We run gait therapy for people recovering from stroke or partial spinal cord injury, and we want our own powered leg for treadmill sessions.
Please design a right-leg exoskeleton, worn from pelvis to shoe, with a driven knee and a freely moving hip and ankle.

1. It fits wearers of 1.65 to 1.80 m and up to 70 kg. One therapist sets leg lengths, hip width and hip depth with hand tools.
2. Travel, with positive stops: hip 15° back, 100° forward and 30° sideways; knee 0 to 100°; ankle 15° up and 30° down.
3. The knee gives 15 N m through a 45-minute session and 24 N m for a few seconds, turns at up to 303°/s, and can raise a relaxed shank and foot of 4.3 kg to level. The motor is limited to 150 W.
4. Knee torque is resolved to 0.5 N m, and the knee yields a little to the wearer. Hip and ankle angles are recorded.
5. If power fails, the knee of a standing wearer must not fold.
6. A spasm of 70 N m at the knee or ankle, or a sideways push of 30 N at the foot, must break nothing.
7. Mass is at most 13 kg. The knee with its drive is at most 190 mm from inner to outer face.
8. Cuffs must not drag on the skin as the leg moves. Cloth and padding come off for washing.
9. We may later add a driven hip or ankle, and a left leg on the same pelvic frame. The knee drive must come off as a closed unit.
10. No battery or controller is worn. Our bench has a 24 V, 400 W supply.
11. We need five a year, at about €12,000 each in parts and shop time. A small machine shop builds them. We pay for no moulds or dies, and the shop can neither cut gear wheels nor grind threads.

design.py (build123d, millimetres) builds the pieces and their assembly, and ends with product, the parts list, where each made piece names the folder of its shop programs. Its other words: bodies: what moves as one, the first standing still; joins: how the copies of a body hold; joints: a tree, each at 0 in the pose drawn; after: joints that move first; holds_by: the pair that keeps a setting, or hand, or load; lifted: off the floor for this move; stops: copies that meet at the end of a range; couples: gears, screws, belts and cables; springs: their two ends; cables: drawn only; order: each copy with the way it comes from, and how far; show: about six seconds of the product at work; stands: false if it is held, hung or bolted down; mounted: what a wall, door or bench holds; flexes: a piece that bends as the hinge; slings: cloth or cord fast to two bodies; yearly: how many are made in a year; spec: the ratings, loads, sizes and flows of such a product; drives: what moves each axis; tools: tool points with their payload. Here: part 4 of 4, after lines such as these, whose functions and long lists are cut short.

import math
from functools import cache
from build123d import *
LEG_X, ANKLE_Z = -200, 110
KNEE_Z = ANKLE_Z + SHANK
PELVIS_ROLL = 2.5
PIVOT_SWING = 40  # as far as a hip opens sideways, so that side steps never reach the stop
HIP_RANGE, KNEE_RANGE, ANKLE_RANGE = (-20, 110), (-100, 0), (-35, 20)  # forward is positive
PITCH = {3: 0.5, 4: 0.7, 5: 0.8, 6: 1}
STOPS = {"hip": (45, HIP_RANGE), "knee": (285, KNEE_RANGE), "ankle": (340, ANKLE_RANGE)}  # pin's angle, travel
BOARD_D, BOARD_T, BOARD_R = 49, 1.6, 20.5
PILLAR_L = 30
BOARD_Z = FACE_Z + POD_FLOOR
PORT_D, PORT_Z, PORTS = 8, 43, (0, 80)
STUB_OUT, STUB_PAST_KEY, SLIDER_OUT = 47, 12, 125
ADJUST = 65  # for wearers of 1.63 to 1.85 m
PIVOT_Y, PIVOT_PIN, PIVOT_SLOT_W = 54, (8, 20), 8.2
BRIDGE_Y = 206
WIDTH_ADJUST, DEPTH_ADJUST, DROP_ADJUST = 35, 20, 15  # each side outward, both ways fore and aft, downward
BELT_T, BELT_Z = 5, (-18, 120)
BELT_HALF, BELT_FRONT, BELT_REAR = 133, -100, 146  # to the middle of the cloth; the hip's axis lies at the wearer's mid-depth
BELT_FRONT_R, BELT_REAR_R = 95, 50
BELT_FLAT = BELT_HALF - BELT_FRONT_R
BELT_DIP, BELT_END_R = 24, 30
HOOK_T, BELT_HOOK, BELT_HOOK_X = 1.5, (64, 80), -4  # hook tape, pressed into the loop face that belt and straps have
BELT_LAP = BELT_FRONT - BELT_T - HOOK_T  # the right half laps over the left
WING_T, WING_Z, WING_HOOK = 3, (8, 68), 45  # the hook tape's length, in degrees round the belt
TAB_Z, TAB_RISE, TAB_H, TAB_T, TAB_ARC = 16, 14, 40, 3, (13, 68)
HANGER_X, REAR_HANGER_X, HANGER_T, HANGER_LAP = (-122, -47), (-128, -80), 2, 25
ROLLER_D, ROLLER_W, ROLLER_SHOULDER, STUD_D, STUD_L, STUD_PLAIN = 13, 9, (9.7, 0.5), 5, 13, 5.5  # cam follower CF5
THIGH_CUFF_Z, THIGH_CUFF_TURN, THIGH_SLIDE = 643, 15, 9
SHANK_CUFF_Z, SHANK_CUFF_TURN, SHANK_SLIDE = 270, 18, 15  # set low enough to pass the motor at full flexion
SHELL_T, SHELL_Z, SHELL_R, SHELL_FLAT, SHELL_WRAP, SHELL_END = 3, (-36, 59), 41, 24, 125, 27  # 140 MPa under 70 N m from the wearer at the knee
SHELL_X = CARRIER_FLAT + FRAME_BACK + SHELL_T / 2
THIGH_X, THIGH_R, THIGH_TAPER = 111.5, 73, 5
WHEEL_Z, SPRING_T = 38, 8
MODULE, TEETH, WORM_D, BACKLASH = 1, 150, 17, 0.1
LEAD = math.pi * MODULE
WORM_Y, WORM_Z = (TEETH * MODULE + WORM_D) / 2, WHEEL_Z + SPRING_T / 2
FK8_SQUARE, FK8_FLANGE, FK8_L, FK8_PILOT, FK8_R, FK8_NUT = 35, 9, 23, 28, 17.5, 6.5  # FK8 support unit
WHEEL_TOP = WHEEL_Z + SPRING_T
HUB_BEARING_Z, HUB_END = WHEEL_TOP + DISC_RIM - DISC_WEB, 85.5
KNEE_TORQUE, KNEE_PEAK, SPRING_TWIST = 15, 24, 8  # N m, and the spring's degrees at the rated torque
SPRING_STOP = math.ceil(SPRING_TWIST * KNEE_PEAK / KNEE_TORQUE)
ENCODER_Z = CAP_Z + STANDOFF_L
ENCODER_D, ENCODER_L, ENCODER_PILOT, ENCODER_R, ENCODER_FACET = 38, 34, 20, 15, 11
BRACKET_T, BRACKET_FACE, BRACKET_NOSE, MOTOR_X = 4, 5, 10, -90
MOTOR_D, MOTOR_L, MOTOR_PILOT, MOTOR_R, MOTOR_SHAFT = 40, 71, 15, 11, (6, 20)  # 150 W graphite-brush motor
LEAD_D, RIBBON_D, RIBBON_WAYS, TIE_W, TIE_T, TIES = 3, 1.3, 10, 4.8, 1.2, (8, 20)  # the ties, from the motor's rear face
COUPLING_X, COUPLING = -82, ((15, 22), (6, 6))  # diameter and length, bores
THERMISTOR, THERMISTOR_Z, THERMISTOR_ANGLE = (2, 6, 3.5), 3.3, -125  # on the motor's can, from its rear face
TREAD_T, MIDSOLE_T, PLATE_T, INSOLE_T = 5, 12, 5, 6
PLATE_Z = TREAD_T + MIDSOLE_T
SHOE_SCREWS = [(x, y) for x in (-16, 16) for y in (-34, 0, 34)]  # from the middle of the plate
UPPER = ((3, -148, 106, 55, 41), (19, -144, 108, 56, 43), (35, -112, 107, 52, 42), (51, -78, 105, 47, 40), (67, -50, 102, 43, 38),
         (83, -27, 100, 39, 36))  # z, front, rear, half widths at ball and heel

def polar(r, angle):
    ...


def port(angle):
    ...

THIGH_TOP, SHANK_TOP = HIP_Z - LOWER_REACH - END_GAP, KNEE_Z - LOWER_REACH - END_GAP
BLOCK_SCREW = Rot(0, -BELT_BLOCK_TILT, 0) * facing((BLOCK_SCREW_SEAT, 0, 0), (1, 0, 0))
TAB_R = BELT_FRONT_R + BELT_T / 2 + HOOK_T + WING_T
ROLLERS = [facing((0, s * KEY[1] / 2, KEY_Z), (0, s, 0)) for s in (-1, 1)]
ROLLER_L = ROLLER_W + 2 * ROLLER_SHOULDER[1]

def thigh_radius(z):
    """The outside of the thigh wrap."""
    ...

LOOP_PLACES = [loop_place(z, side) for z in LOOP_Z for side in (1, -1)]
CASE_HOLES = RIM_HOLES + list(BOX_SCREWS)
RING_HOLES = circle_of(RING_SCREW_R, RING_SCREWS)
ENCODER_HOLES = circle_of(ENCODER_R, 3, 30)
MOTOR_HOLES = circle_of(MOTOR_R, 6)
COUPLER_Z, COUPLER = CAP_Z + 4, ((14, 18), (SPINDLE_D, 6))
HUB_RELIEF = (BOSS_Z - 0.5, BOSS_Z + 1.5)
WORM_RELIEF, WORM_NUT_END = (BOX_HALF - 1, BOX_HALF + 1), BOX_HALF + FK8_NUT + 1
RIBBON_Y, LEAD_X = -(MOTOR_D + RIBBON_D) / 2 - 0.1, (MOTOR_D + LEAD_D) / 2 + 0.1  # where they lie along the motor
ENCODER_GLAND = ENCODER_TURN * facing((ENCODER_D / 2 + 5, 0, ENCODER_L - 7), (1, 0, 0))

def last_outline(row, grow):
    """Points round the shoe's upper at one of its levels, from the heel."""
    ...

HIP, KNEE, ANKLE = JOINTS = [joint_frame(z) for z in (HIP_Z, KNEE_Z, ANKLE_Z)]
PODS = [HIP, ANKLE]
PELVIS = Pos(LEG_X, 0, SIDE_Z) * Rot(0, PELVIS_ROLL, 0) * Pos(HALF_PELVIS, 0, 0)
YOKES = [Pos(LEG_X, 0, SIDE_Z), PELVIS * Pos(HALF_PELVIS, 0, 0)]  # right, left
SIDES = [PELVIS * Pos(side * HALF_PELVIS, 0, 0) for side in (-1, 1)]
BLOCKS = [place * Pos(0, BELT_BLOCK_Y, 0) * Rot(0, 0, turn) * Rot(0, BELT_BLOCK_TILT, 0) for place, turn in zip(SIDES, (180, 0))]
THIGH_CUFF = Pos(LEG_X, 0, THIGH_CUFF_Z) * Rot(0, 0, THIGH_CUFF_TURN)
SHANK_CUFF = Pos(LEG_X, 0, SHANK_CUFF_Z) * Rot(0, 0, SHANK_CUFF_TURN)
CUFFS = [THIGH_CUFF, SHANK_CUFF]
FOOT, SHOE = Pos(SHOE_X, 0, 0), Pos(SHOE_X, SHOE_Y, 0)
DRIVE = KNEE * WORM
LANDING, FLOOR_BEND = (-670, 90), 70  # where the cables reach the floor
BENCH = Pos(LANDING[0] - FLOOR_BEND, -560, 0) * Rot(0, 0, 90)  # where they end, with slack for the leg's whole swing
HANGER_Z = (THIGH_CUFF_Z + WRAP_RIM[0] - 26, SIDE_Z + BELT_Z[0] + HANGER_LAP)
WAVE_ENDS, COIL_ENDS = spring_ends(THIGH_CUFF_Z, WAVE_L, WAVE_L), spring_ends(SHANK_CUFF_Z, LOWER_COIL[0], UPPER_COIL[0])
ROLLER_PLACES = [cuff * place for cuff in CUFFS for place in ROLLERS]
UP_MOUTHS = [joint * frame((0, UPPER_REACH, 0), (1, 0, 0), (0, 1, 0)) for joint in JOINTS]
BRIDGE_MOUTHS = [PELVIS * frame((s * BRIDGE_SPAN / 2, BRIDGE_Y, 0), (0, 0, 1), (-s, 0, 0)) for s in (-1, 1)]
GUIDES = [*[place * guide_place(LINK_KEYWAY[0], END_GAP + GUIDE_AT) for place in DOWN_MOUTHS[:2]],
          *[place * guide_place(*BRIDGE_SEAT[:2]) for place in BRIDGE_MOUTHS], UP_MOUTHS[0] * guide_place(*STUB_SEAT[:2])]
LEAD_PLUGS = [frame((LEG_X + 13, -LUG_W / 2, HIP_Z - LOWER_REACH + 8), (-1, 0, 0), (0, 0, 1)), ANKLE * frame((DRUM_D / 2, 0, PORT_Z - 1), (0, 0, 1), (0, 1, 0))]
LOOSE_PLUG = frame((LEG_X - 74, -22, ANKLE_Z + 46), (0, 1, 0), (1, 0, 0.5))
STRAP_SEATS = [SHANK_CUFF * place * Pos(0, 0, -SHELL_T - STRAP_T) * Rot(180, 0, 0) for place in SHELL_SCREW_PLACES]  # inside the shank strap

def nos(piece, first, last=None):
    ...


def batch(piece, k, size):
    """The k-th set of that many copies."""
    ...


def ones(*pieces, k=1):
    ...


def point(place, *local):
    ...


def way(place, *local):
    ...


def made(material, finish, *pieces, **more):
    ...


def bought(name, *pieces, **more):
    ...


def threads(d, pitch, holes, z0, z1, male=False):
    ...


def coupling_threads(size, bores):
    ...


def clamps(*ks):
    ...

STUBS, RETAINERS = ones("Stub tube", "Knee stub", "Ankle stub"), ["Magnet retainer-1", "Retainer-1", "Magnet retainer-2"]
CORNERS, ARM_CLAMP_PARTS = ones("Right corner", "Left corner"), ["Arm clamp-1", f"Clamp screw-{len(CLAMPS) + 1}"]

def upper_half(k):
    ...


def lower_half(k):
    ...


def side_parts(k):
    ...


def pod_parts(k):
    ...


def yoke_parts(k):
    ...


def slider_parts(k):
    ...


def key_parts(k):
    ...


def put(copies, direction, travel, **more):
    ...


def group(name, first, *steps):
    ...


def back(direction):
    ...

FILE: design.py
OUT, IN, UP, DOWN, FRONT, REAR = [-1, 0, 0], [1, 0, 0], [0, 0, 1], [0, 0, -1], [0, -1, 0], [0, 1, 0]
P_LEFT, P_UP = way(PELVIS, 1, 0, 0), way(PELVIS, 0, 0, 1)


def joint_steps(k):
    bearing = lambda n: ones("Joint bearing inner", "Joint bearing outer", k=2 * k - 2 + n)
    return [
        group(f"arm {k}", f"Joint arm-{k}", put(f"Stop pin-{k}", OUT, 15), put(f"Joint axle-{k}", IN, 35), put(batch("Flange screw", k, 6), IN, 15)),
        group(f"joint {k}", f"Joint housing-{k}", put(bearing(1), OUT, 25), put(f"Outer spacer-{k}", OUT, 20), put(f"Inner spacer-{k}", OUT, 20),
              put(bearing(2), OUT, 15), put(f"@arm {k}", IN, 40),
              put(RETAINERS[k - 1], OUT, 10), put(batch("Retainer screw", k, 3), OUT, 15), put(f"Module dowel-{k}", OUT, 12),
              *(pod_steps((k + 1) // 2) if k != 2 else actuator_mounting())),
    ]


def pod_steps(k):
    radial = lambda angle: way(HIP, *polar(1, angle), 0)
    return [put(f"Magnet-{k}", OUT, 10), put(f"Sensor case-{k}", OUT, 15), put(batch("Sensor case screw", k, 6), OUT, 50), put(f"Sensor board-{k}", OUT, 40),
            put(batch("Pillar", k, 3), OUT, 45),
            *([put("Tape-1", OUT, 35), put("Port plug-1", radial(PORTS[1]), 10)] if k == 1 else []), put(f"Sensor socket-{k}", radial(PORTS[k - 1]), 10),
            put(f"Sensor lid-{k}", OUT, 10), put(batch("Lid screw", k, 3), OUT, 12), put(f"Lead plug-{k}", FRONT, 15)]


def actuator_steps():
    return [
        group("output", "Output shaft-1", put("Encoder spindle-1", OUT, 14), put("Stop spider-1", IN, 45),
              put("Torsion spring-1", OUT, 65), put(ones("Hub bearing inner", "Hub bearing outer"), OUT, 55)),
        group("wheel", "Wheel carrier-1", put("Wheel ring-1", IN, 12), put(nos("Ring screw", 1, 6), OUT, 16), put("@output", IN, 65),
              put(nos("Spring screw", 1, 3), IN, 18)),
        group("motor", "Motor bracket-1", put(ones("Motor", "Motor rotor", "Motor encoder"), REAR, 25), put(nos("Motor screw", 1, 6), FRONT, 12),
              put("Motor coupling-1", FRONT, 14), put("Coupling screw-1", OUT, 8), put("Motor thermistor-1", way(DRIVE, *polar(1, THERMISTOR_ANGLE), 0), 6)),
        group("encoder", "Encoder standoff-1", put(ones("Output encoder", "Encoder shaft"), OUT, 20), put(nos("Encoder screw", 1, 3), IN, 35),
              put("Encoder coupling-1", IN, 25), put("Coupling screw-4", UP, 28)),
        group("cover", "Actuator cover-1", put(nos("Mount nut", 1, 4), OUT, 6)),
        group("actuator", "Actuator case-1", put(nos("Case dowel", 1, 2), IN, 10), put(ones("Main bearing inner", "Main bearing outer"), OUT, 22),
              put("@wheel", IN, 80), put("Hub nut-1", OUT, 10),
              put("Worm-1", FRONT, 130, lead=LEAD, at=point(DRIVE)), put(ones("Worm support", "Worm support sleeve"), FRONT, 40),
              put(nos("Support screw", 1, 4), FRONT, 16), put("Worm nut-1", FRONT, 15),
              put(ones("Worm bearing inner", "Worm bearing outer"), REAR, 20), put("@motor", REAR, 14), put(nos("Bracket screw", 1, 6), UP, 15),
              put("Coupling screw-2", OUT, 8), put("Bearing cap-1", OUT, 22), put("@encoder", OUT, 14),
              put(nos("Standoff screw", 1, 4), OUT, 45), put("Coupling screw-3", UP, 28), put("@cover", IN, 35), put(nos("Cover screw", 1, len(CASE_HOLES)), IN, 10)),
    ]


def actuator_mounting():
    return [put("Module adapter-1", OUT, 14), put(nos("Adapter screw", 1, 6), OUT, 20), put("@actuator", OUT, 40),
            put("Draw washer-1", IN, 16), put("Draw screw-1", IN, 24), put(nos("Mount screw", 1, 4), IN, 48)]


def slider_steps(k):
    return group(f"slider {k}", f"Cuff carrier-{k}", put(f"Bush sleeve-{k}", UP, 45), put(f"Bush circlip-{k}", UP, 12), put(f"Bush liner-{k}", DOWN, 50))


def key_steps(k):
    front, rear = [way(CUFFS[k - 1] * place, 0, 0, 1) for place in ROLLERS]
    return [put(f"Cuff key-{k}", front, 50), *[put(ones("Roller inner", "Roller outer", k=2 * k - 1 + n), side, 16) for n, side in enumerate((front, rear))]]


def yoke_steps(k):
    outward, down = way(YOKES[k - 1], 2 * k - 3, 0, 0), way(YOKES[k - 1], 0, 0, -1)
    return [put(f"Pivot plug-{k}", FRONT, 26), put(f"Pivot pin-{k}", back(down), 26), put(f"Side tube-{k}", FRONT, 80), put(clamps(7 + k), FRONT, 80),
            put(f"Elbow-{k}", FRONT, 28), put(f"Drop tube-{k}", down, 28), put(batch("Elbow bolt", k, 4), outward, 44), put(batch("Elbow nut", k, 4), back(outward), 12)]


def side_steps(k):
    outward = way(BLOCKS[k - 1], 1, 0, 0)
    return [
        group(f"belt block {k}", f"Belt block-{k}", *[put(f"Block ring-{2 * k - 1 + n}", way(BLOCKS[k - 1], 0, 2 * n - 1, 0), 18) for n in (0, 1)],
              put(f"Hip plate-{k}", back(outward), 10), put(f"Plate hook tape-{k}", back(outward), 5),
              put(batch("Block bolt", k, 2), back(outward), 70), put(batch("Block washer", k, 2), outward, 12), put(batch("Block nut", k, 2), outward, 12)),
        group(f"side {k}", CORNERS[k - 1], put(f"Rear arm-{k}", FRONT, 28), put(batch("Corner screw", 2 * k, 2), P_UP, 10), *[put(ARM_CLAMP_PARTS, FRONT, 120)] * (k == 1),
              put(f"@belt block {k}", FRONT, 110), put(f"Block screw-{k}", way(BLOCKS[k - 1] * BLOCK_SCREW, 0, 0, 1), 45), *yoke_steps(k)),
        group(f"pad {k}", f"Hip pad-{4 * k - 3}", *[put(f"Hip pad-{4 * k - 3 + n}", (REAR, FRONT)[k - 1], 10) for n in (1, 2, 3)], put(f"Pad cover-{k}", FRONT, 105),
              put(("Open pad end-1", "Pad end-3")[k - 1], FRONT, 5), put(f"Pad end-{k}", REAR, 5)),
    ]


def telescope_steps(tube, k, direction, travel):
    """An inner tube goes in, and its key is pressed in through the outer tube's wall."""
    return [put(tube, direction, travel + 5), put(f"Guide key-{k}", way(GUIDES[k - 1], 0, 0, 1), 8)]


def link_steps(k):
    return [put(STUBS[k], DOWN, 90), *telescope_steps(f"Slider tube-{k}", k, UP, SLIDER_OUT)]


def plug_in(copy, n):
    """A tube goes into a lug, or a lug onto a tube, and the lug's two set screws hold it."""
    return [put(copy, DOWN, 28), put(batch("Lug screw", n, 2), FRONT, 10)]


THIGH_IN, SHANK_IN = way(THIGH_CUFF, 1, 0, 0), way(SHANK_CUFF, 1, 0, 0)
ORDER = [
    *side_steps(1), *side_steps(2), *actuator_steps(), *joint_steps(1), *joint_steps(2), *joint_steps(3),
    slider_steps(1), slider_steps(2),
    group("thigh shell", "Thigh shell-1",
          *[step for k, place in enumerate(LOOP_PLACES, 1)
            for step in (put(f"Strap loop-{k}", way(THIGH_CUFF * place, 0, 0, 1), 6), put(f"Loop rivet-{k}", way(THIGH_CUFF * place, 0, 0, 1), 10))]),
    group("shank liner", "Shank liner-1", put("Liner hook tape-1", back(SHANK_IN), 10)),
    group("shank shell", "Shank shell-1", {"put": ["Shank strap-1"], "in_place": "threaded"}, put("Shank hook tape-1", UP, 45),
          *[put(nos(piece, 1, 2), way(STRAP_SEATS[0], 0, 0, 1), 14) for piece in ("Strap washer", "Strap screw")],
          put("@shank liner", UP, 115)),
    group("thigh link", "Thigh tube-1", *link_steps(1), put(clamps(5), DOWN, 50), put("Spring seat-1", UP, 245), put("Wave spring-1", UP, 240),
          *key_steps(1), put("@slider 1", UP, 225), put("Wave spring-2", UP, 180), put("Spring seat-2", UP, 170),
          put(clamps(4), UP, 160), put(clamps(3), UP, 53), put(clamps(2), UP, 41),
          put("Backing plate-1", THIGH_IN, 10), put("@thigh shell", THIGH_IN, 10), put(batch("Cuff screw", 1, 4), THIGH_IN, 22),
          put("Wrap hook tape-1", THIGH_IN, 30), put("Thigh wrap-1", THIGH_IN, 50), {"put": ones("Upper thigh strap", "Lower thigh strap"), "in_place": "threaded"},
          put(nos("Thigh hook tape", 1, 2), UP, 55), put(nos("Thigh hook tape", 3, 4), DOWN, 55)),
    group("shank link", "Shank tube-1", *link_steps(2), put(clamps(7), DOWN, 47), put("Lower spring guide-1", UP, 235), put("Lower cuff spring-1", UP, 235),
          *key_steps(2), put("@slider 2", UP, 200), put("Carrier frame-1", UP, 190),
          put("Cuff spring-1", UP, 150), put("Spring guide-1", UP, 135), put("Spring collar-1", UP, 95), put("Collar screw-1", OUT, 12), put(clamps(6), UP, 40),
          put("@shank shell", SHANK_IN, 10), put(batch("Cuff screw", 2, 4), SHANK_IN, 28)),
    group("foot", "Foot plate-1", put("Foot peg-1", DOWN, 32), put(nos("Peg screw", 1, 4), DOWN, 14), put("Shoe-1", UP, 10),
          {"put": ["Sole plate-1"], "path": [[0, 0, 5], [0, 12, 0], [0, 0, 85]]}, put(nos("Shoe screw", 1, len(SHOE_SCREWS)), UP, 90),
          put("Footbed-1", UP, 85), put("Sole filler-1", DOWN, 10), put("Midsole-1", DOWN, 10), put("Tread-1", DOWN, 10)),
    group("bridge", "Bridge tube-1", put("Saddle-1", back(P_LEFT), 160), put("Saddle-2", P_LEFT, 160), put(clamps(10), back(P_LEFT), 14), put(clamps(11), P_LEFT, 14),
          *telescope_steps("Bridge slider-1", 3, back(P_LEFT), SLIDER_OUT), *telescope_steps("Bridge slider-2", 4, P_LEFT, SLIDER_OUT),
          put(nos("Saddle screw", 1, 2), P_UP, 44)),
    {"put": ["Back plate-1"]}, put(nos("Back fork", 1, 2), REAR, 10), put(nos("Fork rivet", 1, 4), FRONT, 14), put("@bridge", REAR, 60),
    *[put(batch(piece, k, 2), side, 20) for k, side in ((1, back(P_LEFT)), (2, P_LEFT)) for piece in ("Saddle washer", "Saddle bolt")],
    put("@side 1", back(P_LEFT), 28), put("@side 2", P_LEFT, 28), put(nos("Corner screw", 1, 2) + nos("Corner screw", 5, 6), P_UP, 10),
    put("Left belt-1", FRONT, 15), put("Right belt-1", P_UP, 230), put("Belt hook tape-1", P_UP, 125), put("Lumbar pad-1", FRONT, 15),
    put(nos("Belt washer", 1, 6), FRONT, 25), put(nos("Belt screw", 1, 6), FRONT, 32),
    put(nos("Shoulder strap", 1, 2), P_UP, 60), put(nos("Belt washer", 7, 10), FRONT, 25), put(nos("Belt screw", 7, 10), FRONT, 32),
    put(["@pad 1", "@pad 2"], P_UP, 120),
    put(clamps(1), DOWN, 14), *telescope_steps("Stub tube-1", 5, DOWN, STUB_OUT),
    *[step for n, copy in enumerate(["@joint 1", "@thigh link", "@joint 2", "@shank link", "@joint 3", "@foot"], 1) for step in plug_in(copy, n)],
    put("Suspension strap-1", FRONT, 30), put("Rear suspension strap-1", REAR, 30),
    put(nos("Hip hook tape", 1, 2), FRONT, 30), put(ones("Left hip strap", "Right hip strap"), FRONT, 110), put(nos("Pull tab", 1, 2), FRONT, 30),
    group("chest", "Chest strap-1", put(ones("Chest buckle", "Buckle tongue"), back(P_LEFT), 15), put("Short chest strap-1", back(P_LEFT), 15),
          put("Strap tail-1", FRONT, 10)), put("@chest", FRONT, 15),
    put(ones("Left adjuster", "Right adjuster"), FRONT, 40),
    put("Tilt sensor-1", FRONT, 15), put("Tilt sensor-2", REAR, 15),
    put(ones("Bench plug", "Signal plug"), OUT, 20), {"put": nos("Cable tie", 1, 2), "in_place": "tied"},
]

# Electrics. On the bench stand the fused 24 V 400 W supply, a step-up converter to 30 V, the servo drive (15 A steady, 30 A peak), the latching
# stop buttons and a relay that supply, buttons and drive hold in. When it drops out, it takes the motor off the drive and shorts it, and opens
# the treadmill's emergency stop circuit
#   up to 30 V, set to 6 A steady, 16 A for 5 s, 150 W at the shaft and 303 degrees a second at the knee, drive -> bench plug (20 A) -> red and black leads, 1.5 mm2 -> the motor's two terminals
#   5 V, 25 mA, drive -> bench plug -> eight cores of the ribbon -> motor encoder (A, B, index, 4,096 counts)
#   drive's temperature input -> bench plug -> the ribbon's two spare cores -> thermistor on the motor. From it and the current the drive
#   works out the winding's temperature, and falls back to 6 A at 125 C
#   5 V, 60 mA, drive -> bench plug -> black round cable -> output encoder (A, B, 2,000 counts)
#   5 V, 15 mA each, data logger -> white lead plug -> red, black and white leads -> socket -> J1 of the hip's and the ankle's board (angle as PWM);
#   the ankle's signal and its return also branch to a black two-way plug. The logger's leads are unplugged, and are left out with it,
#   as are those to the two tilt sensors (5 V, 15 mA each)
MOTOR_BACK = MOTOR_X - MOTOR_L


def to_bench(y, *points):
    """The rest of a cable's way, hanging in the air and then lying on the floor up to the bench plug."""
    return [*[["pelvis", list(p), list(d)] for p, d in points], ["pelvis", [LANDING[0], LANDING[1] + y, 8], OUT],
            ["pelvis", [LANDING[0] - FLOOR_BEND - y, LANDING[1] - FLOOR_BEND, 8], FRONT], ["pelvis", point(BENCH, 0, y, 8), FRONT]]


def sensor_leads(k, body, plug_body, plug_end, plug_way, via):
    pod, socket = PODS[k], PODS[k] * port(PORTS[k])
    inside = [{"d": 3, "finish": "grey plastic", "through": [[body, point(pod, 0, 0, BOARD_Z + BOARD_T + 7), OUT],
            [body, point(socket, 0, 0, -18), way(socket, 0, 0, 1)], [body, point(socket, 0, 0, -4), way(socket, 0, 0, 1)]]}]
    return inside + [{"d": 1.3, "finish": f"{colour} plastic",
                      "through": [[body, point(socket, s, -8 if k == 0 else 8, 5), way(socket, 0, -1 if k == 0 else 1, 0)],
                                  [body, [via[0][0] + s, *via[0][1:]], via[1]], [plug_body, [plug_end[0] + s, *plug_end[1:]], plug_way]]}
                     for s, colour in ((-1.4, "red"), (0, "white"), (1.4, "black"))]


def on_motor(x, y, z, direction):
    """A point of a cable beside the motor: x down, y inward, z forward from its rear face."""
    return ["thigh", point(DRIVE, x, y, MOTOR_BACK + z), direction]


def ribbon_core(s):
    tied = [on_motor(s, RIBBON_Y, z, FRONT) for z in (TIES[0] - 3, TIES[1] + 3)]
    return {"d": RIBBON_D, "finish": "#d8d6d0 plastic", "through": [
        on_motor(s, -18, -5.5, OUT), on_motor(s, -23, -2, FRONT), *tied, on_motor(s + 4, -34, TIES[1] + 14, [-0.95, 0, -0.3]),
        on_motor(45 + s, -65 - 0.5 * s, TIES[1] - 8, [-0.75, 0.3, -0.6]),
        *to_bench(14 + s, ((-405 + 0.75 * s, 150 + 0.3 * s, 421 - 0.6 * s), (-0.62, -0.05, -0.78)), ((-530 + 0.7 * s, 140 + 0.6 * s, 239 - 0.4 * s), (-0.55, -0.1, -0.8)))]}


def motor_lead(colour, side, hanging):
    """From its terminal in a loop back under the motor, through the ties, and down."""
    (x, y), beside = polar(17.5, 25 * side), side * (LEAD_D / 2 + 0.1)
    return {"d": LEAD_D, "finish": f"{colour} plastic", "through": [
        on_motor(x, y, -6, REAR), on_motor(x + 10, y, -17, DOWN), on_motor(x + 19, y, -8, FRONT), *[on_motor(LEAD_X, beside, z, FRONT) for z in (TIES[0] - 2, TIES[1] + 3)],
        on_motor(LEAD_X + 14, beside, TIES[1] + 16, DOWN), *hanging]}


def thermistor_lead(s):
    """Round the motor's rear edge to the ribbon's header."""
    x, y = polar(MOTOR_D / 2 + THERMISTOR[0] / 2, THERMISTOR_ANGLE + 3 * s)
    return {"d": 0.8, "finish": "black plastic", "through": [on_motor(x, y, THERMISTOR_Z - THERMISTOR[2] / 2, REAR), on_motor(-7.5, -16.5, s - 5.5, DOWN)]}

CABLES = [
    *[thermistor_lead(s) for s in (-1, 1)],
    *[ribbon_core((k - (RIBBON_WAYS - 1) / 2) * RIBBON_D) for k in range(RIBBON_WAYS)],
    motor_lead("red", -1, to_bench(0, ((-369, 150, 387), (-0.65, 0.1, -0.75)), ((-535, 130, 196), (-0.6, -0.15, -0.8)))),
    motor_lead("black", 1, to_bench(-6, ((-331, 150, 374), (-0.6, 0.1, -0.8)), ((-537, 120, 165), (-0.7, -0.15, -0.7)))),
    {"d": 5, "finish": "black rubber", "through": [["thigh", point(KNEE * Pos(0, 0, ENCODER_Z) * ENCODER_GLAND), way(KNEE * ENCODER_GLAND, 0, 0, 1)],
            ["thigh", point(KNEE, 42, -55, ENCODER_Z + ENCODER_L - 7), [-0.05, 0.15, -1]],
        *to_bench(-16, ((-385, -15, 279), (-0.3, 0.05, -1)), ((-513, -5, 112), (-0.85, 0.2, -0.5)))]},
    *sensor_leads(0, "hip housing", "upper thigh", point(LEAD_PLUGS[0], 0, 4, 7), DOWN, (point(HIP, 58, -46, 14), [0.6, 0.35, -0.7])),
    *sensor_leads(1, "shank", "shank", point(LEAD_PLUGS[1], 0, 4, 7), way(LEAD_PLUGS[1], 0, 0, -1), (point(ANKLE, *polar(50, 42), 44), way(ANKLE, *polar(1, -48), 0))),
    {"d": 8, "finish": "black plastic", "through": [["shank", point(ANKLE, -4, 47, 46), [0.4, 0.8, 0.4]], ["shank", point(ANKLE, -17, 60, 26), [0.8, 0.2, 0.5]],
            ["shank", point(ANKLE, -20, 72, 8), [0.7, 0, 0.7]]]},
    *[{"d": 1.3, "finish": finish, "through": [["shank", point(ANKLE * port(PORTS[1]), 12, s, 5), OUT],
            ["shank", point(LOOSE_PLUG, s, 0, 0), way(LOOSE_PLUG, 0, 0, -1)]]} for s, finish in ((-0.7, "white plastic"), (0.7, "yellow plastic"))],
]


def seam(d, finish, body, points):
    """A thread, cord or piping that lies along those points."""
    ways = [(Vector(b) - Vector(a)).normalized() for a, b in zip([points[0], *points], [*points[1:], points[-1]])]
    return {"d": d, "finish": finish, "through": [[body, p, [round(v, 3) for v in w]] for p, w in zip(points, ways)]}


def on_belt(side, angle, z, lift):
    """A point that far off the middle of the belt's front bend; the angle runs from the front to that side."""
    x, y = polar(BELT_FRONT_R + lift, angle - 90)
    return point(PELVIS, side * (BELT_FLAT + x), (BELT_FRONT if side > 0 else BELT_LAP) + BELT_FRONT_R + y, z)


def on_wrap(angle, z, lift):
    x, y = polar(thigh_radius(z) + lift, angle)
    return point(THIGH_CUFF, THIGH_X + x, y, z)


THREAD, PIPING = "#e6e3dc fabric", "#34363e fabric"
STITCH_Z, STITCH_ARC, STITCH_LIFT = (BELT_Z[0] + 3, BELT_Z[0] + HANGER_LAP - 3), (10, 24, 38, 52), BELT_T / 2 + HANGER_T + 0.5
SEAMS = [
    *[seam(5, PIPING, "pelvis", [on_belt(side, angle, BELT_Z[1] + 2.5, 0) for angle in range(0, 91, 15)]) for side in (-1, 1)],  # the belt's bound edge
    *[seam(1.5, PIPING, "pelvis", [on_belt(side, angle, BELT_Z[1] - BELT_DIP, BELT_T / 2 + 0.8) for angle in range(0, 91, 15)]) for side in (-1, 1)],  # its quilting
    *[seam(5, PIPING, "pelvis", [on_belt(side, 0, BELT_Z[1] + 2.5, 0), point(PELVIS, -side * BELT_FLAT / 3, front, BELT_Z[1] + 2.5 - 2 * BELT_DIP / 3)])
      for side, front in ((-1, BELT_LAP), (1, BELT_FRONT))],  # the binding runs on down the two ends
    *[seam(2, PIPING, "pelvis", [on_belt(side, angle, WING_Z[1] + 1, (BELT_T + WING_T) / 2 + HOOK_T) for angle in range(0, 61, 15)])
      for side in (-1, 1)],  # the hip straps' edges
    *[seam(2, PIPING, "pelvis", [on_belt(side, angle, TAB_Z + TAB_RISE * (side > 0) + sag * (angle == 0), TAB_R - BELT_FRONT_R + TAB_T + 1)
                                 for side, angle in ((-1, 20), (-1, 0), (1, 0), (1, 20))]) for sag in (-3, 4)],  # each tab's cord, its free end tucked in at the other
    *[seam(1, THREAD, "pelvis", [on_belt(-1, angle, z, STITCH_LIFT) for angle in STITCH_ARC]) for z in STITCH_Z],  # the suspension strap's stitching
    *[seam(1, THREAD, "pelvis", [on_belt(-1, angle, z, STITCH_LIFT) for z in STITCH_Z]) for angle in STITCH_ARC[::3]],
    seam(1, THREAD, "thigh cuff", [on_wrap(angle, HANGER_Z[0] - THIGH_CUFF_Z + 8, HANGER_T + 0.5) for angle in range(238, 287, 12)]),
    *[seam(1.5, PIPING, "foot", [point(SHOE, x, y, PLATE_Z + PLATE_T + row[0] + 0.7) for x, y in last_outline(row, 0.7)[span]])
      for row, span in ((UPPER[1], slice(1, 16)), (UPPER[2], slice(7, 10)))],  # the shoe's side and toe seams
    seam(1.5, "#5a4a3e fabric", "foot", [point(SHOE, x, y, PLATE_Z + PLATE_T + INSOLE_T + 0.8) for x, y in last_outline(UPPER[0], 1.5)[1:]]),  # its welt
]

GAIT = (  # pivot, hip, knee, its spring, ankle, cuffs, seconds
    (0, -10, 35, -3, -15, -4, 0.7), (3, 22, 62, -2, 5, 6, 0.6), (2, 26, 5, 2, 8, 0, 0.6), (0, 0, 0, 0, 0, 0, 0.7),  # a stride
    (8, 75, 90, -2, 15, 10, 1.3), (8, 60, 25, 5, -15, 3, 0.9), (0, 0, 0, 0, 0, 0, 1.2),  # a high step
)

ROLLER_NAMES = [f"{link} {side} roller" for link in ("thigh", "shank") for side in ("front", "rear")]
ALUMINIUM, BRIGHT, WHITE, CLOTH = "aluminium 6061-T6", "aluminium", "#e6e3dc plastic", "#16171b fabric"
product = {
    "name": "Modular lower-limb exoskeleton, right leg, with series elastic knee",
    "yearly": 5,
    "pieces": {
        **made(ALUMINIUM, BRIGHT, "Joint housing", "Joint arm", "Inner spacer", "Outer spacer", "Retainer", "Magnet retainer", "Sensor case", "Stub tube",
               "Knee stub", "Ankle stub", "Slider tube", "Bridge slider", "Thigh tube", "Shank tube", "Bridge tube", "Drop tube", "Side tube",
               "Elbow", "Right corner", "Left corner", "Saddle", "Spring guide", "Lower spring guide", "Module adapter", "Actuator case",
               "Actuator cover", "Bearing cap", "Encoder standoff", "Motor bracket", "Foot peg", "Foot plate", "Sole plate", "Sensor lid"),
        **made("aluminium 7075-T6", BRIGHT, "Joint axle", "Stop spider", "Cuff carrier", "Pivot plug"),
        **made("aluminium 7075-T6", "#26262a anodised aluminium", "Wheel carrier", threads=threads(17, 1, [(0, 0)], HUB_RELIEF[1], HUB_END, True)),
        **made(ALUMINIUM, "#77736e anodised aluminium", "Bush sleeve"),
        **made(ALUMINIUM, "#c8cacc anodised aluminium", "Rear arm"),
        **made(ALUMINIUM, "#1c1c1f anodised aluminium", "Back plate", "Spring collar"),
        **made("aluminium 5052-H32", "#17888f anodised aluminium", "Shank shell", "Backing plate"),
        **made("aluminium 5052-H32", BRIGHT, "Back fork"),
        **made("spring steel", "steel", "Torsion spring"),
        **made("alloy steel 42CrMo4", "steel", "Output shaft", "Cuff key"),
        **made("alloy steel 42CrMo4", "steel", "Worm", threads=threads(8, 1, [(0, 0)], WORM_RELIEF[1], WORM_NUT_END, True)),
        **made("stainless steel 304", "#4a4846 steel", "Cuff spring", "Lower cuff spring"),
        **made("acetal (POM)", "black plastic", "Spring seat"),
        **made("PTFE", "black plastic", "Bush liner"),
        **made("PA12", WHITE, "Belt block", "Hip plate", "Carrier frame", "Thigh shell"),
        **made("PA12", "#222226 plastic", "Pull tab"),
        **made("acetal (POM)", WHITE, "Strap loop"),
        **made("ABS", "black plastic", "Block ring"),
        **made("FR4", "green", "Sensor board"),
        **made("fabric", "#24262e fabric", "Left belt", "Right belt"),
        **made("fabric", CLOTH, "Pad cover", "Pad end", "Open pad end", "Left hip strap", "Right hip strap", "Shoulder strap", "Chest strap", "Strap tail",
               "Short chest strap", "Upper thigh strap", "Lower thigh strap", "Shank strap"),
        **made("foam", "#d9a273 foam", "Hip pad", "Shank liner"),
        **made("foam", "#3c3a38 foam", "Midsole", "Lumbar pad", "Footbed"),
        **made("foam", "#77746e foam", "Sole filler"),
        **made("rubber", "black rubber", "Tread"),
        **bought("BEARING 6805", "Joint bearing inner", "Joint bearing outer"),
        **bought("needle cam follower CF5, cylindrical, 13 x 9, M5 stud with hexagon socket", "Roller inner", material="steel", finish="steel", grams=6.5,
                 threads=threads(STUD_D, PITCH[STUD_D], [(0, 0)], -STUD_PLAIN, -STUD_L, True)),
        **bought("needle cam follower CF5, cylindrical, 13 x 9, M5 stud with hexagon socket", "Roller outer", material="steel", finish="steel", grams=4),
        **bought("BEARING 688", "Hub bearing inner", "Hub bearing outer"),
        **bought("BEARING 608", "Worm bearing inner", "Worm bearing outer"),
        **bought("double-row angular contact ball bearing 3203-2Z, 17 x 40 x 17.5", "Main bearing inner", material="steel", finish="steel", grams=30),
        **bought("double-row angular contact ball bearing 3203-2Z, 17 x 40 x 17.5", "Main bearing outer", material="steel", finish="steel", grams=66),
        **bought("throated worm wheel, module 1, 150 teeth, for a 17 mm single-start worm, with its bore finished to order", "Wheel ring",
                 material="phosphor bronze", finish="bronze", grams=360, threads=threads(3, 0.5, RING_HOLES, WHEEL_TOP, WHEEL_Z)),
        **bought("slotted lock nut KM3, M17 x 1", "Hub nut", material="steel", finish="steel", grams=13, threads=threads(17, 1, [(0, 0)], 0, 5)),
        **bought("bearing support unit FK8", "Worm support", material="steel", finish="blackened steel", grams=125),
        **bought("bearing support unit FK8", "Worm support sleeve", material="steel", finish="steel", grams=15),
        **bought("lock nut M8 x 1 for FK8", "Worm nut", material="steel", finish="blackened steel", grams=6, threads=threads(8, 1, [(0, 0)], 0, FK8_NUT)),
        **bought("DC motor 24 V 150 W, graphite brushes, 40 x 71, with magnetoresistive encoder", "Motor", material="steel", finish="black paint", grams=330,
                 threads=threads(3, 0.5, MOTOR_HOLES, 0, -5.5)),
        **bought("DC motor 24 V 150 W, graphite brushes, 40 x 71, with magnetoresistive encoder", "Motor rotor", material="steel", finish="steel", grams=150),
        **bought("DC motor 24 V 150 W, graphite brushes, 40 x 71, with magnetoresistive encoder", "Motor encoder", material="ABS", finish="black plastic", grams=12),
        **bought("optical incremental encoder 5 V, 500 lines, 38 mm, 6 mm shaft", "Output encoder", material="aluminium", finish="#2bbfae paint", grams=80,
                 threads=threads(3, 0.5, ENCODER_HOLES, 0, 6)),
        **bought("optical incremental encoder 5 V, 500 lines, 38 mm, 6 mm shaft", "Encoder shaft", material="steel", finish="steel", grams=6),
        **bought("set-screw metal bellows coupling 15 x 22, rated 1 N m, bores 6 and 6", "Motor coupling", material="aluminium", finish="brass", grams=9,
                 threads=coupling_threads(*COUPLING)),
        **bought("set-screw beam coupling 14 x 18, bores 4 and 6", "Encoder coupling", material="aluminium", finish="blackened steel", grams=7,
                 threads=coupling_threads(*COUPLER)),
        **bought("worm-drive band clamp 16-27 x 9", "Band clamp", "Arm clamp", material="stainless steel", finish="stainless steel", grams=9),
        **bought("worm-drive band clamp 16-27 x 9", "Clamp screw", material="steel", finish="#2f9c86 paint", grams=6),
        **bought("crest-to-crest wave spring 33.5 x 28.5 with shim ends, free length 30, 2 N/mm", "Wave spring", material="spring steel", finish="blackened steel", grams=7),
        **bought("hexagon spacer M3 x 30, male-female", "Pillar", material="brass", finish="brass", grams=4.5,
                 threads=threads(3, 0.5, [(0, 0)], 0, -5, True) + threads(3, 0.5, [(0, 0)], PILLAR_L, PILLAR_L - 7)),
        **bought("push-in blanking plug for an 8 mm hole", "Port plug", material="TPE", finish=WHITE, grams=1),
        **bought("moulded three-way lead socket with grommet neck", "Sensor socket", material="rubber", finish="black rubber", grams=6),
        **bought("keyed three-way plug", "Lead plug", material="PA6", finish=WHITE, grams=2),
        **bought("keyed two-way plug", "Signal plug", material="PA6", finish="black plastic", grams=2),
        **bought("keyed multipole plug, 2 x 20 A and 16 signal contacts", "Bench plug", material="ABS", finish="dark grey plastic", grams=45),
        **bought("tilt sensor with accelerometer and gyro, 24 x 20 x 8", "Tilt sensor", material="ABS", finish="black plastic", grams=6),
        **bought("cable tie 200 x 4.8", "Cable tie", material="PA6", finish=WHITE, grams=1, flexible=True),
        **bought("insulating tape 15 mm", "Tape", material="PVC", finish="black plastic", grams=1.5, flexible=True),
        **bought("side-release buckle 20 mm", "Chest buckle", "Buckle tongue", material="acetal (POM)", finish="black plastic", grams=4.5),
        **bought("elastic webbing 75 mm, stretches 100%", "Suspension strap", material="fabric", finish=CLOTH, grams=22),
        **bought("elastic webbing 50 mm, stretches 100%", "Rear suspension strap", material="fabric", finish=CLOTH, grams=15),
        **bought("sew-on hook tape, 64 x 80", "Belt hook tape", material="fabric", finish=CLOTH, grams=2.6),
        **bought("sew-on hook tape, 56 x 77", "Hip hook tape", material="fabric", finish=CLOTH, grams=2.2),
        **bought("self-adhesive hook tape, 30 x 90", "Plate hook tape", material="fabric", finish=CLOTH, grams=1.5),
        **bought("self-adhesive hook tape, 85 x 140", "Wrap hook tape", material="fabric", finish=CLOTH, grams=6),
        **bought("self-adhesive hook tape, 46 x 88", "Liner hook tape", material="fabric", finish=CLOTH, grams=2.2),
        **bought("sew-on hook tape, 46 x 57", "Thigh hook tape", material="fabric", finish=CLOTH, grams=1.3),
        **bought("sew-on hook tape, 36 x 26", "Shank hook tape", material="fabric", finish=CLOTH, grams=0.5),
        **bought("rucksack adjuster strap 25 mm with ladder-lock buckle", "Left adjuster", "Right adjuster", material="fabric", finish=CLOTH, grams=14),
        **bought("neoprene thigh wrap with hook-and-loop closure, size M", "Thigh wrap", material="foam", finish=CLOTH, grams=120),
        **bought("leather shoe with three hook-and-loop straps, size 40", "Shoe", material="leather", finish="#1b1b1c leather", grams=310),
        **bought("NdFeB disc magnet 6 x 2.5, N35H, diametrically magnetised, for an on-axis angle sensor", "Magnet", material="steel", finish="chrome", grams=0.5),
        **bought("NTC thermistor 10 k, surface type, to 150 C", "Motor thermistor", material="PA6", finish="black plastic", grams=0.2),
        **bought("parallel key DIN 6885 A 4 x 4 x 22", "Guide key", material="steel", finish="blackened steel", grams=2.7),
        **bought("circlip DIN 471 42 x 1.75", "Bush circlip", material="spring steel", finish="blackened steel", grams=6.5, flexible=True),
        **bought("large washer ISO 7093 M4", "Belt washer", material="steel", finish="zinc steel", grams=0.8),
        **bought("large washer ISO 7093 M3", "Strap washer", material="steel", finish="zinc steel", grams=0.35),
        **bought("CLINCH M5", "Mount nut"),
        **bought("ISO2338 8x12", "Stop pin"),
        **bought("ISO2338 8x20", "Pivot pin"),
        **bought("ISO2338 3x8", "Case dowel"),
        **bought("ISO2338 4x14", "Module dowel"),
        **bought("ISO2338 4x55", "Encoder spindle"),
        **bought("ISO4026 M3x4", "Coupling screw", finish="blackened steel"),
        **bought("ISO4026 M5x6", "Lug screw", "Corner screw", finish="blackened steel"),
        **bought("ISO4026 M5x8", "Collar screw", finish="blackened steel"),
        **bought("ISO10642 M3x8", "Lid screw"),
        **bought("ISO10642 M3x10", "Retainer screw", "Flange screw"),
        **bought("ISO10642 M3x12", "Ring screw"),
        **bought("ISO10642 M4x10", "Shoe screw", "Bracket screw", finish="blackened steel"),
        **bought("ISO10642 M5x10", "Mount screw"),
        **bought("ISO10642 M5x16", "Adapter screw"),
        **bought("ISO10642 M5x65", "Block bolt", finish="blackened steel"),
        **bought("ISO4762 M3x8", "Encoder screw", "Motor screw"),
        **bought("ISO4762 M3x10", "Support screw", finish="blackened steel"),
        **bought("ISO4762 M3x40", "Standoff screw", finish="blackened steel"),
        **bought("ISO4762 M4x10", "Peg screw", finish="blackened steel"),
        **bought("ISO4762 M4x14", "Spring screw"),
        **bought("ISO4762 M4x40", "Elbow bolt", "Saddle screw"),
        **bought("ISO4762 M5x12", "Sensor case screw"),
        **bought("ISO4762 M5x16", "Saddle bolt"),
        **bought("ISO4762 M5x30", "Block screw"),
        **bought("ISO4762 M6x12", "Draw screw"),
        **bought("ISO7380 M3x6", "Strap screw"),
        **bought("ISO7380 M3x8", "Cover screw"),
        **bought("ISO7380 M4x10", "Belt screw"),
        **bought("ISO7380 M4x16", "Cuff screw"),
        **bought("ISO10511 M4", "Elbow nut"),
        **bought("ISO7040 M5", "Block nut"),
        **bought("ISO7089 M5", "Block washer", "Saddle washer"),
        **bought("ISO7089 M6", "Draw washer"),
        **bought("RIVET 4x8", "Fork rivet"),
        **bought("RIVET 4x6", "Loop rivet"),
    },
    "bodies": {
        "pelvis": ["Back plate-1"],
        "bridge": ["Bridge tube-1", *nos("Saddle", 1, 2), *nos("Saddle screw", 1, 2), *nos("Saddle bolt", 1, 4), *nos("Saddle washer", 1, 4), *clamps(10, 11)],
        "right side": [*side_parts(1), *ARM_CLAMP_PARTS, "Tilt sensor-2"],
        "left side": side_parts(2),
        "right yoke": [*yoke_parts(1), *clamps(1), "Tilt sensor-1"],
        "hip housing": [*upper_half(1), "Guide key-5", *pod_parts(1), *ones("Tape", "Port plug")],
        "left yoke": yoke_parts(2),
        "upper thigh": [*lower_half(1), *ones("Magnet", "Slider tube", "Lead plug")],
        "thigh": [*upper_half(2), *clamps(2, 3, 4, 5), *nos("Spring seat", 1, 2), *nos("Wave spring", 1, 2), *key_parts(1), *nos("Adapter screw", 1, 6),
                  *nos("Cover screw", 1, len(CASE_HOLES)), *nos("Case dowel", 1, 2), *nos("Standoff screw", 1, 4), *nos("Encoder screw", 1, 3),
                  *nos("Support screw", 1, 4), *nos("Bracket screw", 1, 6), *nos("Motor screw", 1, 6), *nos("Cable tie", 1, 2),
                  *nos("Mount nut", 1, 4), *nos("Mount screw", 1, 4),
                  *ones("Thigh tube", "Guide key", "Module adapter", "Actuator cover", "Actuator case", "Main bearing outer", "Bearing cap",
                  "Encoder standoff", "Output encoder", "Worm support", "Worm bearing outer", "Motor bracket", "Motor", "Motor encoder", "Motor thermistor")],
        "worm": [*ones("Worm", "Worm support sleeve", "Worm nut", "Worm bearing inner", "Motor coupling", "Motor rotor"), *nos("Coupling screw", 1, 2)],
        "wheel": [*ones("Wheel ring", "Wheel carrier", "Torsion spring", "Hub nut", "Main bearing inner", "Hub bearing outer"), *nos("Ring screw", 1, 6),
                  *nos("Spring screw", 1, 3)],
        "upper shank": [*lower_half(2), "Slider tube-2", *nos("Coupling screw", 3, 4),
                        *ones("Output shaft", "Stop spider", "Draw screw", "Draw washer", "Hub bearing inner", "Encoder spindle", "Encoder coupling",
                              "Encoder shaft")],
        "shank": [*upper_half(3), *pod_parts(2), *clamps(6, 7), *key_parts(2), "Lead plug-2", "Guide key-2",
                  *ones("Signal plug", "Shank tube", "Cuff spring", "Lower cuff spring", "Spring guide", "Lower spring guide", "Spring collar", "Collar screw")],
        "foot": [*lower_half(3), "Magnet-2", *nos("Peg screw", 1, 4), *nos("Shoe screw", 1, len(SHOE_SCREWS)),
                 *ones("Foot peg", "Foot plate", "Tread", "Midsole", "Sole filler", "Shoe", "Sole plate", "Footbed")],
        "thigh cuff": [*slider_parts(1), *nos("Strap loop", 1, 4), *nos("Loop rivet", 1, 4), *nos("Thigh hook tape", 1, 4),
                       *ones("Backing plate", "Thigh shell", "Wrap hook tape", "Thigh wrap", "Upper thigh strap", "Lower thigh strap")],
        "shank cuff": [*slider_parts(2), *nos("Strap washer", 1, 2), *nos("Strap screw", 1, 2),
                       *ones("Carrier frame", "Shank shell", "Liner hook tape", "Shank liner", "Shank strap", "Shank hook tape")],
        **{name: [f"Roller outer-{n}"] for n, name in enumerate(ROLLER_NAMES, 1)},
    },
    # Screws in tapped metal, the hub's nut and the set screws go in with medium threadlocker; through bolts have nylon-insert nuts.
    "joins": [
        *[[f"Joint bearing inner-{n}", f"Joint axle-{(n + 1) // 2}", "press"] for n in range(1, 7)],
        *[[f"{a}-{k}", f"{b}-{k}", "press"] for k in (1, 2, 3) for a, b in (("Stop pin", "Joint arm"), ("Module dowel", "Joint housing"))],
        *[[f"Magnet-{k}", f"Magnet retainer-{k}", "glue"] for k in (1, 2)],
        *[[f"{a}-{k}", f"{b}-{k}", "press"] for k in (1, 2) for a, b in (("Pivot pin", "Pivot plug"), ("Bush liner", "Bush sleeve"))],
        *[[f"Bush sleeve-{k}", f"Cuff carrier-{k}", "glue"] for k in (1, 2)],  # retaining compound
        *[[f"Cuff key-{k}", tube, "press"] for k, link in ((1, "Thigh"), (2, "Shank")) for tube in (f"{link} tube-1", STUBS[k])],
        *[[f"Mount nut-{n}", "Actuator cover-1", "press"] for n in range(1, 5)],
        *[[f"Case dowel-{n}", "Actuator case-1", "press"] for n in (1, 2)],
        *[[f"Guide key-{k}", tube, "press"] for k, tube in enumerate([*ones("Thigh tube", "Shank tube"), *nos("Bridge slider", 1, 2), "Stub tube-1"], 1)],  # P9 seats
        *[[f"Block ring-{n}", f"Belt block-{(n + 1) // 2}", "glue"] for n in range(1, 5)],
        ["Tape-1", "Sensor case-1", "glue"], ["Port plug-1", "Sensor case-1", "snap"], *[[f"Sensor socket-{k}", f"Sensor case-{k}", "snap"] for k in (1, 2)],
        *[[f"Band clamp-{n}", tube, "clamp"]
          for n, tube in enumerate(["Drop tube-1", *["Thigh tube-1"] * 4, *["Shank tube-1"] * 2, "Side tube-1", "Side tube-2", *["Bridge tube-1"] * 2], 1)],
        ["Arm clamp-1", "Rear arm-1", "clamp"],
        ["Tilt sensor-1", "Elbow-1", "glue"], ["Tilt sensor-2", "Right corner-1", "glue"],
        *[[f"Saddle-{n}", "Bridge tube-1", "clamp"] for n in (1, 2)],
        ["Main bearing inner-1", "Wheel carrier-1", "press"],
        *[[name, "Output shaft-1", "press"] for name in ("Hub bearing inner-1", "Torsion spring-1", "Stop spider-1", "Joint axle-2")],
        ["Encoder spindle-1", "Output shaft-1", "glue"],  # retaining compound
        *[[f"Cable tie-{k}", "Motor-1", "tie"] for k in (1, 2)], ["Motor thermistor-1", "Motor-1", "glue"],
        ["Worm bearing outer-1", "Actuator case-1", "press"], ["Worm bearing inner-1", "Worm-1", "press"],
        *[[f"Hip pad-{n}", f"Pad cover-{(n + 3) // 4}", "glue"] for n in range(1, 9)],
        *[[end, f"Pad cover-{k}", "sew"] for end, k in (("Open pad end-1", 1), ("Pad end-1", 1), ("Pad end-2", 2), ("Pad end-3", 2))],
        *[join for k, side in ((1, "Right"), (2, "Left")) for join in (
            [f"Plate hook tape-{k}", f"Hip plate-{k}", "glue"], [f"Pad cover-{k}", f"{side} belt-1", "sew"], [f"Hip hook tape-{k}", f"{side} hip strap-1", "sew"],
            [f"{side} hip strap-1", f"Pad cover-{k}", "sew"],
            [f"Pull tab-{k}", f"{side} hip strap-1", "sew"], [f"{side} adjuster-1", f"Shoulder strap-{k}", "sew"], [f"{side} adjuster-1", f"{side} belt-1", "sew"],
            ["Lumbar pad-1", f"{side} belt-1", "glue"])],
        ["Short chest strap-1", "Shoulder strap-1", "sew"], ["Short chest strap-1", "Chest buckle-1", "sew"],
        ["Chest strap-1", "Shoulder strap-2", "sew"], ["Chest strap-1", "Buckle tongue-1", "sew"], ["Strap tail-1", "Chest strap-1", "sew"],
        # Each hook tape is sewn to a strap's or the belt's free end, and holds in the loop face under it
        ["Belt hook tape-1", "Right belt-1", "sew"], ["Shank hook tape-1", "Shank strap-1", "sew"],
        *[[f"Thigh hook tape-{n}", f"{'Upper' if n < 3 else 'Lower'} thigh strap-1", "sew"] for n in range(1, 5)],
        ["Suspension strap-1", "Right belt-1", "sew"], ["Rear suspension strap-1", "Right belt-1", "sew"], ["Wrap hook tape-1", "Thigh shell-1", "glue"],
        ["Upper thigh strap-1", "Thigh wrap-1", "sew"], ["Lower thigh strap-1", "Thigh wrap-1", "sew"],  # tacked at their middles
        ["Liner hook tape-1", "Shank shell-1", "glue"], ["Shank liner-1", "Liner hook tape-1", "snap"],  # hook and loop: the liner peels off
        ["Sole filler-1", "Shoe-1", "glue"], ["Midsole-1", "Sole filler-1", "glue"], ["Tread-1", "Midsole-1", "glue"],
        ["Foot plate-1", "Shoe-1", "glue"], ["Midsole-1", "Foot plate-1", "glue"], ["Footbed-1", "Shoe-1", "rests"],
    ],
    # "hand" is the wearer's leg, which moves the free joints
    # A band clamp closes its tube's slit by 0.6 and so grips the tube inside; the right pivot's is left easy. The slits are drawn open
    "joints": [
        {"name": "pelvis depth", "type": "slide", "on": "pelvis", "moves": "bridge", "at": point(PELVIS, 0, BRIDGE_Y, 0), "axis": FRONT,
         "range": [-DEPTH_ADJUST, DEPTH_ADJUST], "holds_by": ["Saddle-1", "Back fork-1"], "lifted": True},
        *[{"name": f"{side} width", "type": "slide", "on": "bridge", "moves": f"{side} side", "at": point(mouth, 0, 0, 40), "axis": way(mouth, 0, 0, -1),
           "range": [0, WIDTH_ADJUST], "holds_by": ["Bridge tube-1", f"Bridge slider-{k}"], "lifted": True}
          for k, side, mouth in zip((1, 2), ("right", "left"), BRIDGE_MOUTHS)],
        {"name": "right pivot", "type": "hinge", "on": "right side", "moves": "right yoke", "at": point(SIDES[0], 0, PIVOT_Y, 0), "axis": REAR,
         "range": [PELVIS_ROLL - PIVOT_SWING, PELVIS_ROLL + PIVOT_SWING], "holds_by": "hand", "lifted": True},
        {"name": "left pivot", "type": "hinge", "on": "left side", "moves": "left yoke", "at": point(SIDES[1], 0, PIVOT_Y, 0), "axis": REAR,
         "range": [-PIVOT_SWING, PIVOT_SWING], "holds_by": ["Side tube-2", "Rear arm-2"]},
        {"name": "hip drop", "type": "slide", "on": "right yoke", "moves": "hip housing", "at": point(UP_MOUTHS[0], 0, 0, 20), "axis": DOWN, "range": [0, DROP_ADJUST],
         "holds_by": ["Drop tube-1", "Stub tube-1"], "lifted": True},
        {"name": "hip", "type": "hinge", "on": "hip housing", "moves": "upper thigh", "at": point(HIP), "axis": OUT, "range": list(HIP_RANGE), "holds_by": "hand",
         "lifted": True},
        {"name": "thigh length", "type": "slide", "on": "upper thigh", "moves": "thigh", "at": [LEG_X, 0, THIGH_TOP - 40], "axis": DOWN, "range": [0, ADJUST],
         "holds_by": ["Thigh tube-1", "Slider tube-1"], "lifted": True},
        {"name": "knee", "type": "hinge", "on": "thigh", "moves": "wheel", "at": point(KNEE), "axis": IN, "range": [-KNEE_RANGE[1], -KNEE_RANGE[0]], "lifted": True},
        {"name": "knee spring", "type": "hinge", "on": "wheel", "moves": "upper shank", "at": point(KNEE, 0, 0, WORM_Z), "axis": IN,
         "range": [-SPRING_STOP, SPRING_STOP], "flexes": "Torsion spring-1", "after": {"knee": 45}, "lifted": True},
        {"name": "worm", "type": "hinge", "on": "thigh", "moves": "worm", "at": point(DRIVE), "axis": FRONT},
        {"name": "shank length", "type": "slide", "on": "upper shank", "moves": "shank", "at": [LEG_X, 0, SHANK_TOP - 40], "axis": DOWN, "range": [0, ADJUST],
         "holds_by": ["Shank tube-1", "Slider tube-2"], "lifted": True},
        {"name": "ankle", "type": "hinge", "on": "shank", "moves": "foot", "at": point(ANKLE), "axis": OUT, "range": list(ANKLE_RANGE), "holds_by": "hand",
         "lifted": True},
        {"name": "thigh cuff", "type": "slide", "on": "thigh", "moves": "thigh cuff", "at": point(THIGH_CUFF), "axis": UP, "range": [-THIGH_SLIDE, THIGH_SLIDE]},
        {"name": "shank cuff", "type": "slide", "on": "shank", "moves": "shank cuff", "at": point(SHANK_CUFF), "axis": UP, "range": [-SHANK_SLIDE, SHANK_SLIDE]},
        *[{"name": name, "type": "hinge", "on": name.split()[0], "moves": name, "at": point(place, 0, 0, ROLLER_L / 2), "axis": way(place, 0, 0, 1)}
          for name, place in zip(ROLLER_NAMES, ROLLER_PLACES)],
    ],
    "stops": [
        *[{"joint": name, "at": -end if name == "knee" else end, "between": [f"Stop pin-{k}", f"Joint housing-{k}"]}
          for k, (name, (_, ends)) in enumerate(STOPS.items(), 1) for end in ends],
        *[{"joint": f"{link} length", "at": end, "between": [f"Guide key-{k}", f"Slider tube-{k}"]} for k, link in ((1, "thigh"), (2, "shank"))
          for end in (0, ADJUST)],
        *[{"joint": f"{side} width", "at": end, "between": [f"Guide key-{k}", "Bridge tube-1"]} for k, side in ((3, "right"), (4, "left")) for end in (0, WIDTH_ADJUST)],
        *[{"joint": "hip drop", "at": end, "between": ["Guide key-5", "Drop tube-1"]} for end in (0, DROP_ADJUST)],
        *[{"joint": "pelvis depth", "at": end, "between": [f"Saddle bolt-{k}", "Back fork-1"]} for k, end in ((1, DEPTH_ADJUST), (2, -DEPTH_ADJUST))],
        *[{"joint": f"{side} pivot", "at": middle + end, "between": [f"Pivot pin-{k}", f"Rear arm-{k}"]}
          for k, side, middle in ((1, "right", PELVIS_ROLL), (2, "left", 0)) for end in (-PIVOT_SWING, PIVOT_SWING)],
        *[{"joint": "knee spring", "at": end, "between": ["Stop spider-1", "Spring screw-1"]} for end in (-SPRING_STOP, SPRING_STOP)],
        {"joint": "thigh cuff", "at": -THIGH_SLIDE, "between": ["Bush liner-1", "Spring seat-1"]},
        {"joint": "thigh cuff", "at": THIGH_SLIDE, "between": ["Bush sleeve-1", "Spring seat-2"]},
        {"joint": "shank cuff", "at": -SHANK_SLIDE, "between": ["Bush liner-2", "Lower spring guide-1"]},
        {"joint": "shank cuff", "at": SHANK_SLIDE, "between": ["Bush sleeve-2", "Spring guide-1"]},
    ],
    "couples": [{"follows": "worm", "drive": "knee", "ratio": -TEETH, "between": ["Worm-1", "Wheel ring-1"]}],
    # 0.0302 N m/A and 7,580 rpm at 24 V, through 150:1. Running, the mesh gives 55%: the rated torque takes the motor's steady 6 A, the peak 9.6 A.
    # From rest and at a crawl it gives 35 to 41%: the rated torque takes up to 9.5 A and the peak up to 15.1 A, which warms the winding by 4 K a second.
    # The torque loop, closed on the spring's twist, keeps to the peak; holding takes no current.
    # There is no brake: the worm locks at rest, and a running knee is brought to rest by the bench relay, which shorts the motor
    "drives": [{"joint": "knee", "by": ["Motor-1", "Motor rotor-1"], "rated": KNEE_TORQUE, "peak": KNEE_PEAK, "speed": 303}],
    "springs": [{"copy": copy, "from": [link, [LEG_X, 0, fixed]], "to": [f"{link} cuff", [LEG_X, 0, moving]]}
                for link, copies, ends in (("thigh", nos("Wave spring", 1, 2), WAVE_ENDS), ("shank", ones("Lower cuff spring", "Cuff spring"), COIL_ENDS))
                for copy, (fixed, moving) in zip(copies, ends)],
    "slings": [[strap, "pelvis", "thigh cuff"] for strap in ones("Suspension strap", "Rear suspension strap")],
    "cables": CABLES + SEAMS,
    "tools": [{"on": "Shank shell-1", "at": point(SHANK_CUFF, SHELL_X + SHELL_R, 0, 0), "payload_kg": 4.3}],  # shank and foot of a 70 kg wearer
    "order": ORDER,
    "show": [{"move": {"right pivot": out, "hip": hip, "knee": knee, "knee spring": twist, "ankle": ankle, "shank cuff": cuff, "thigh cuff": cuff / 2}, "seconds": seconds}
             for out, hip, knee, twist, ankle, cuff, seconds in GAIT],
    "stands": False,
    "mounted": ["Back plate-1"],  # the wearer carries it, by belt, harness, cuffs and shoe
    "spec": {"grams": 11000, "volts": 24, "watts": 150,
             "loads": [{"joint": "knee", "newton_metres": KNEE_TORQUE},
                       *[{"on": shell, "newtons": round(1000 * KNEE_TORQUE / abs(z - KNEE_Z)), "way": FRONT}
                         for shell, z in (("Thigh shell-1", THIGH_CUFF_Z), ("Shank shell-1", SHANK_CUFF_Z))]]},
}
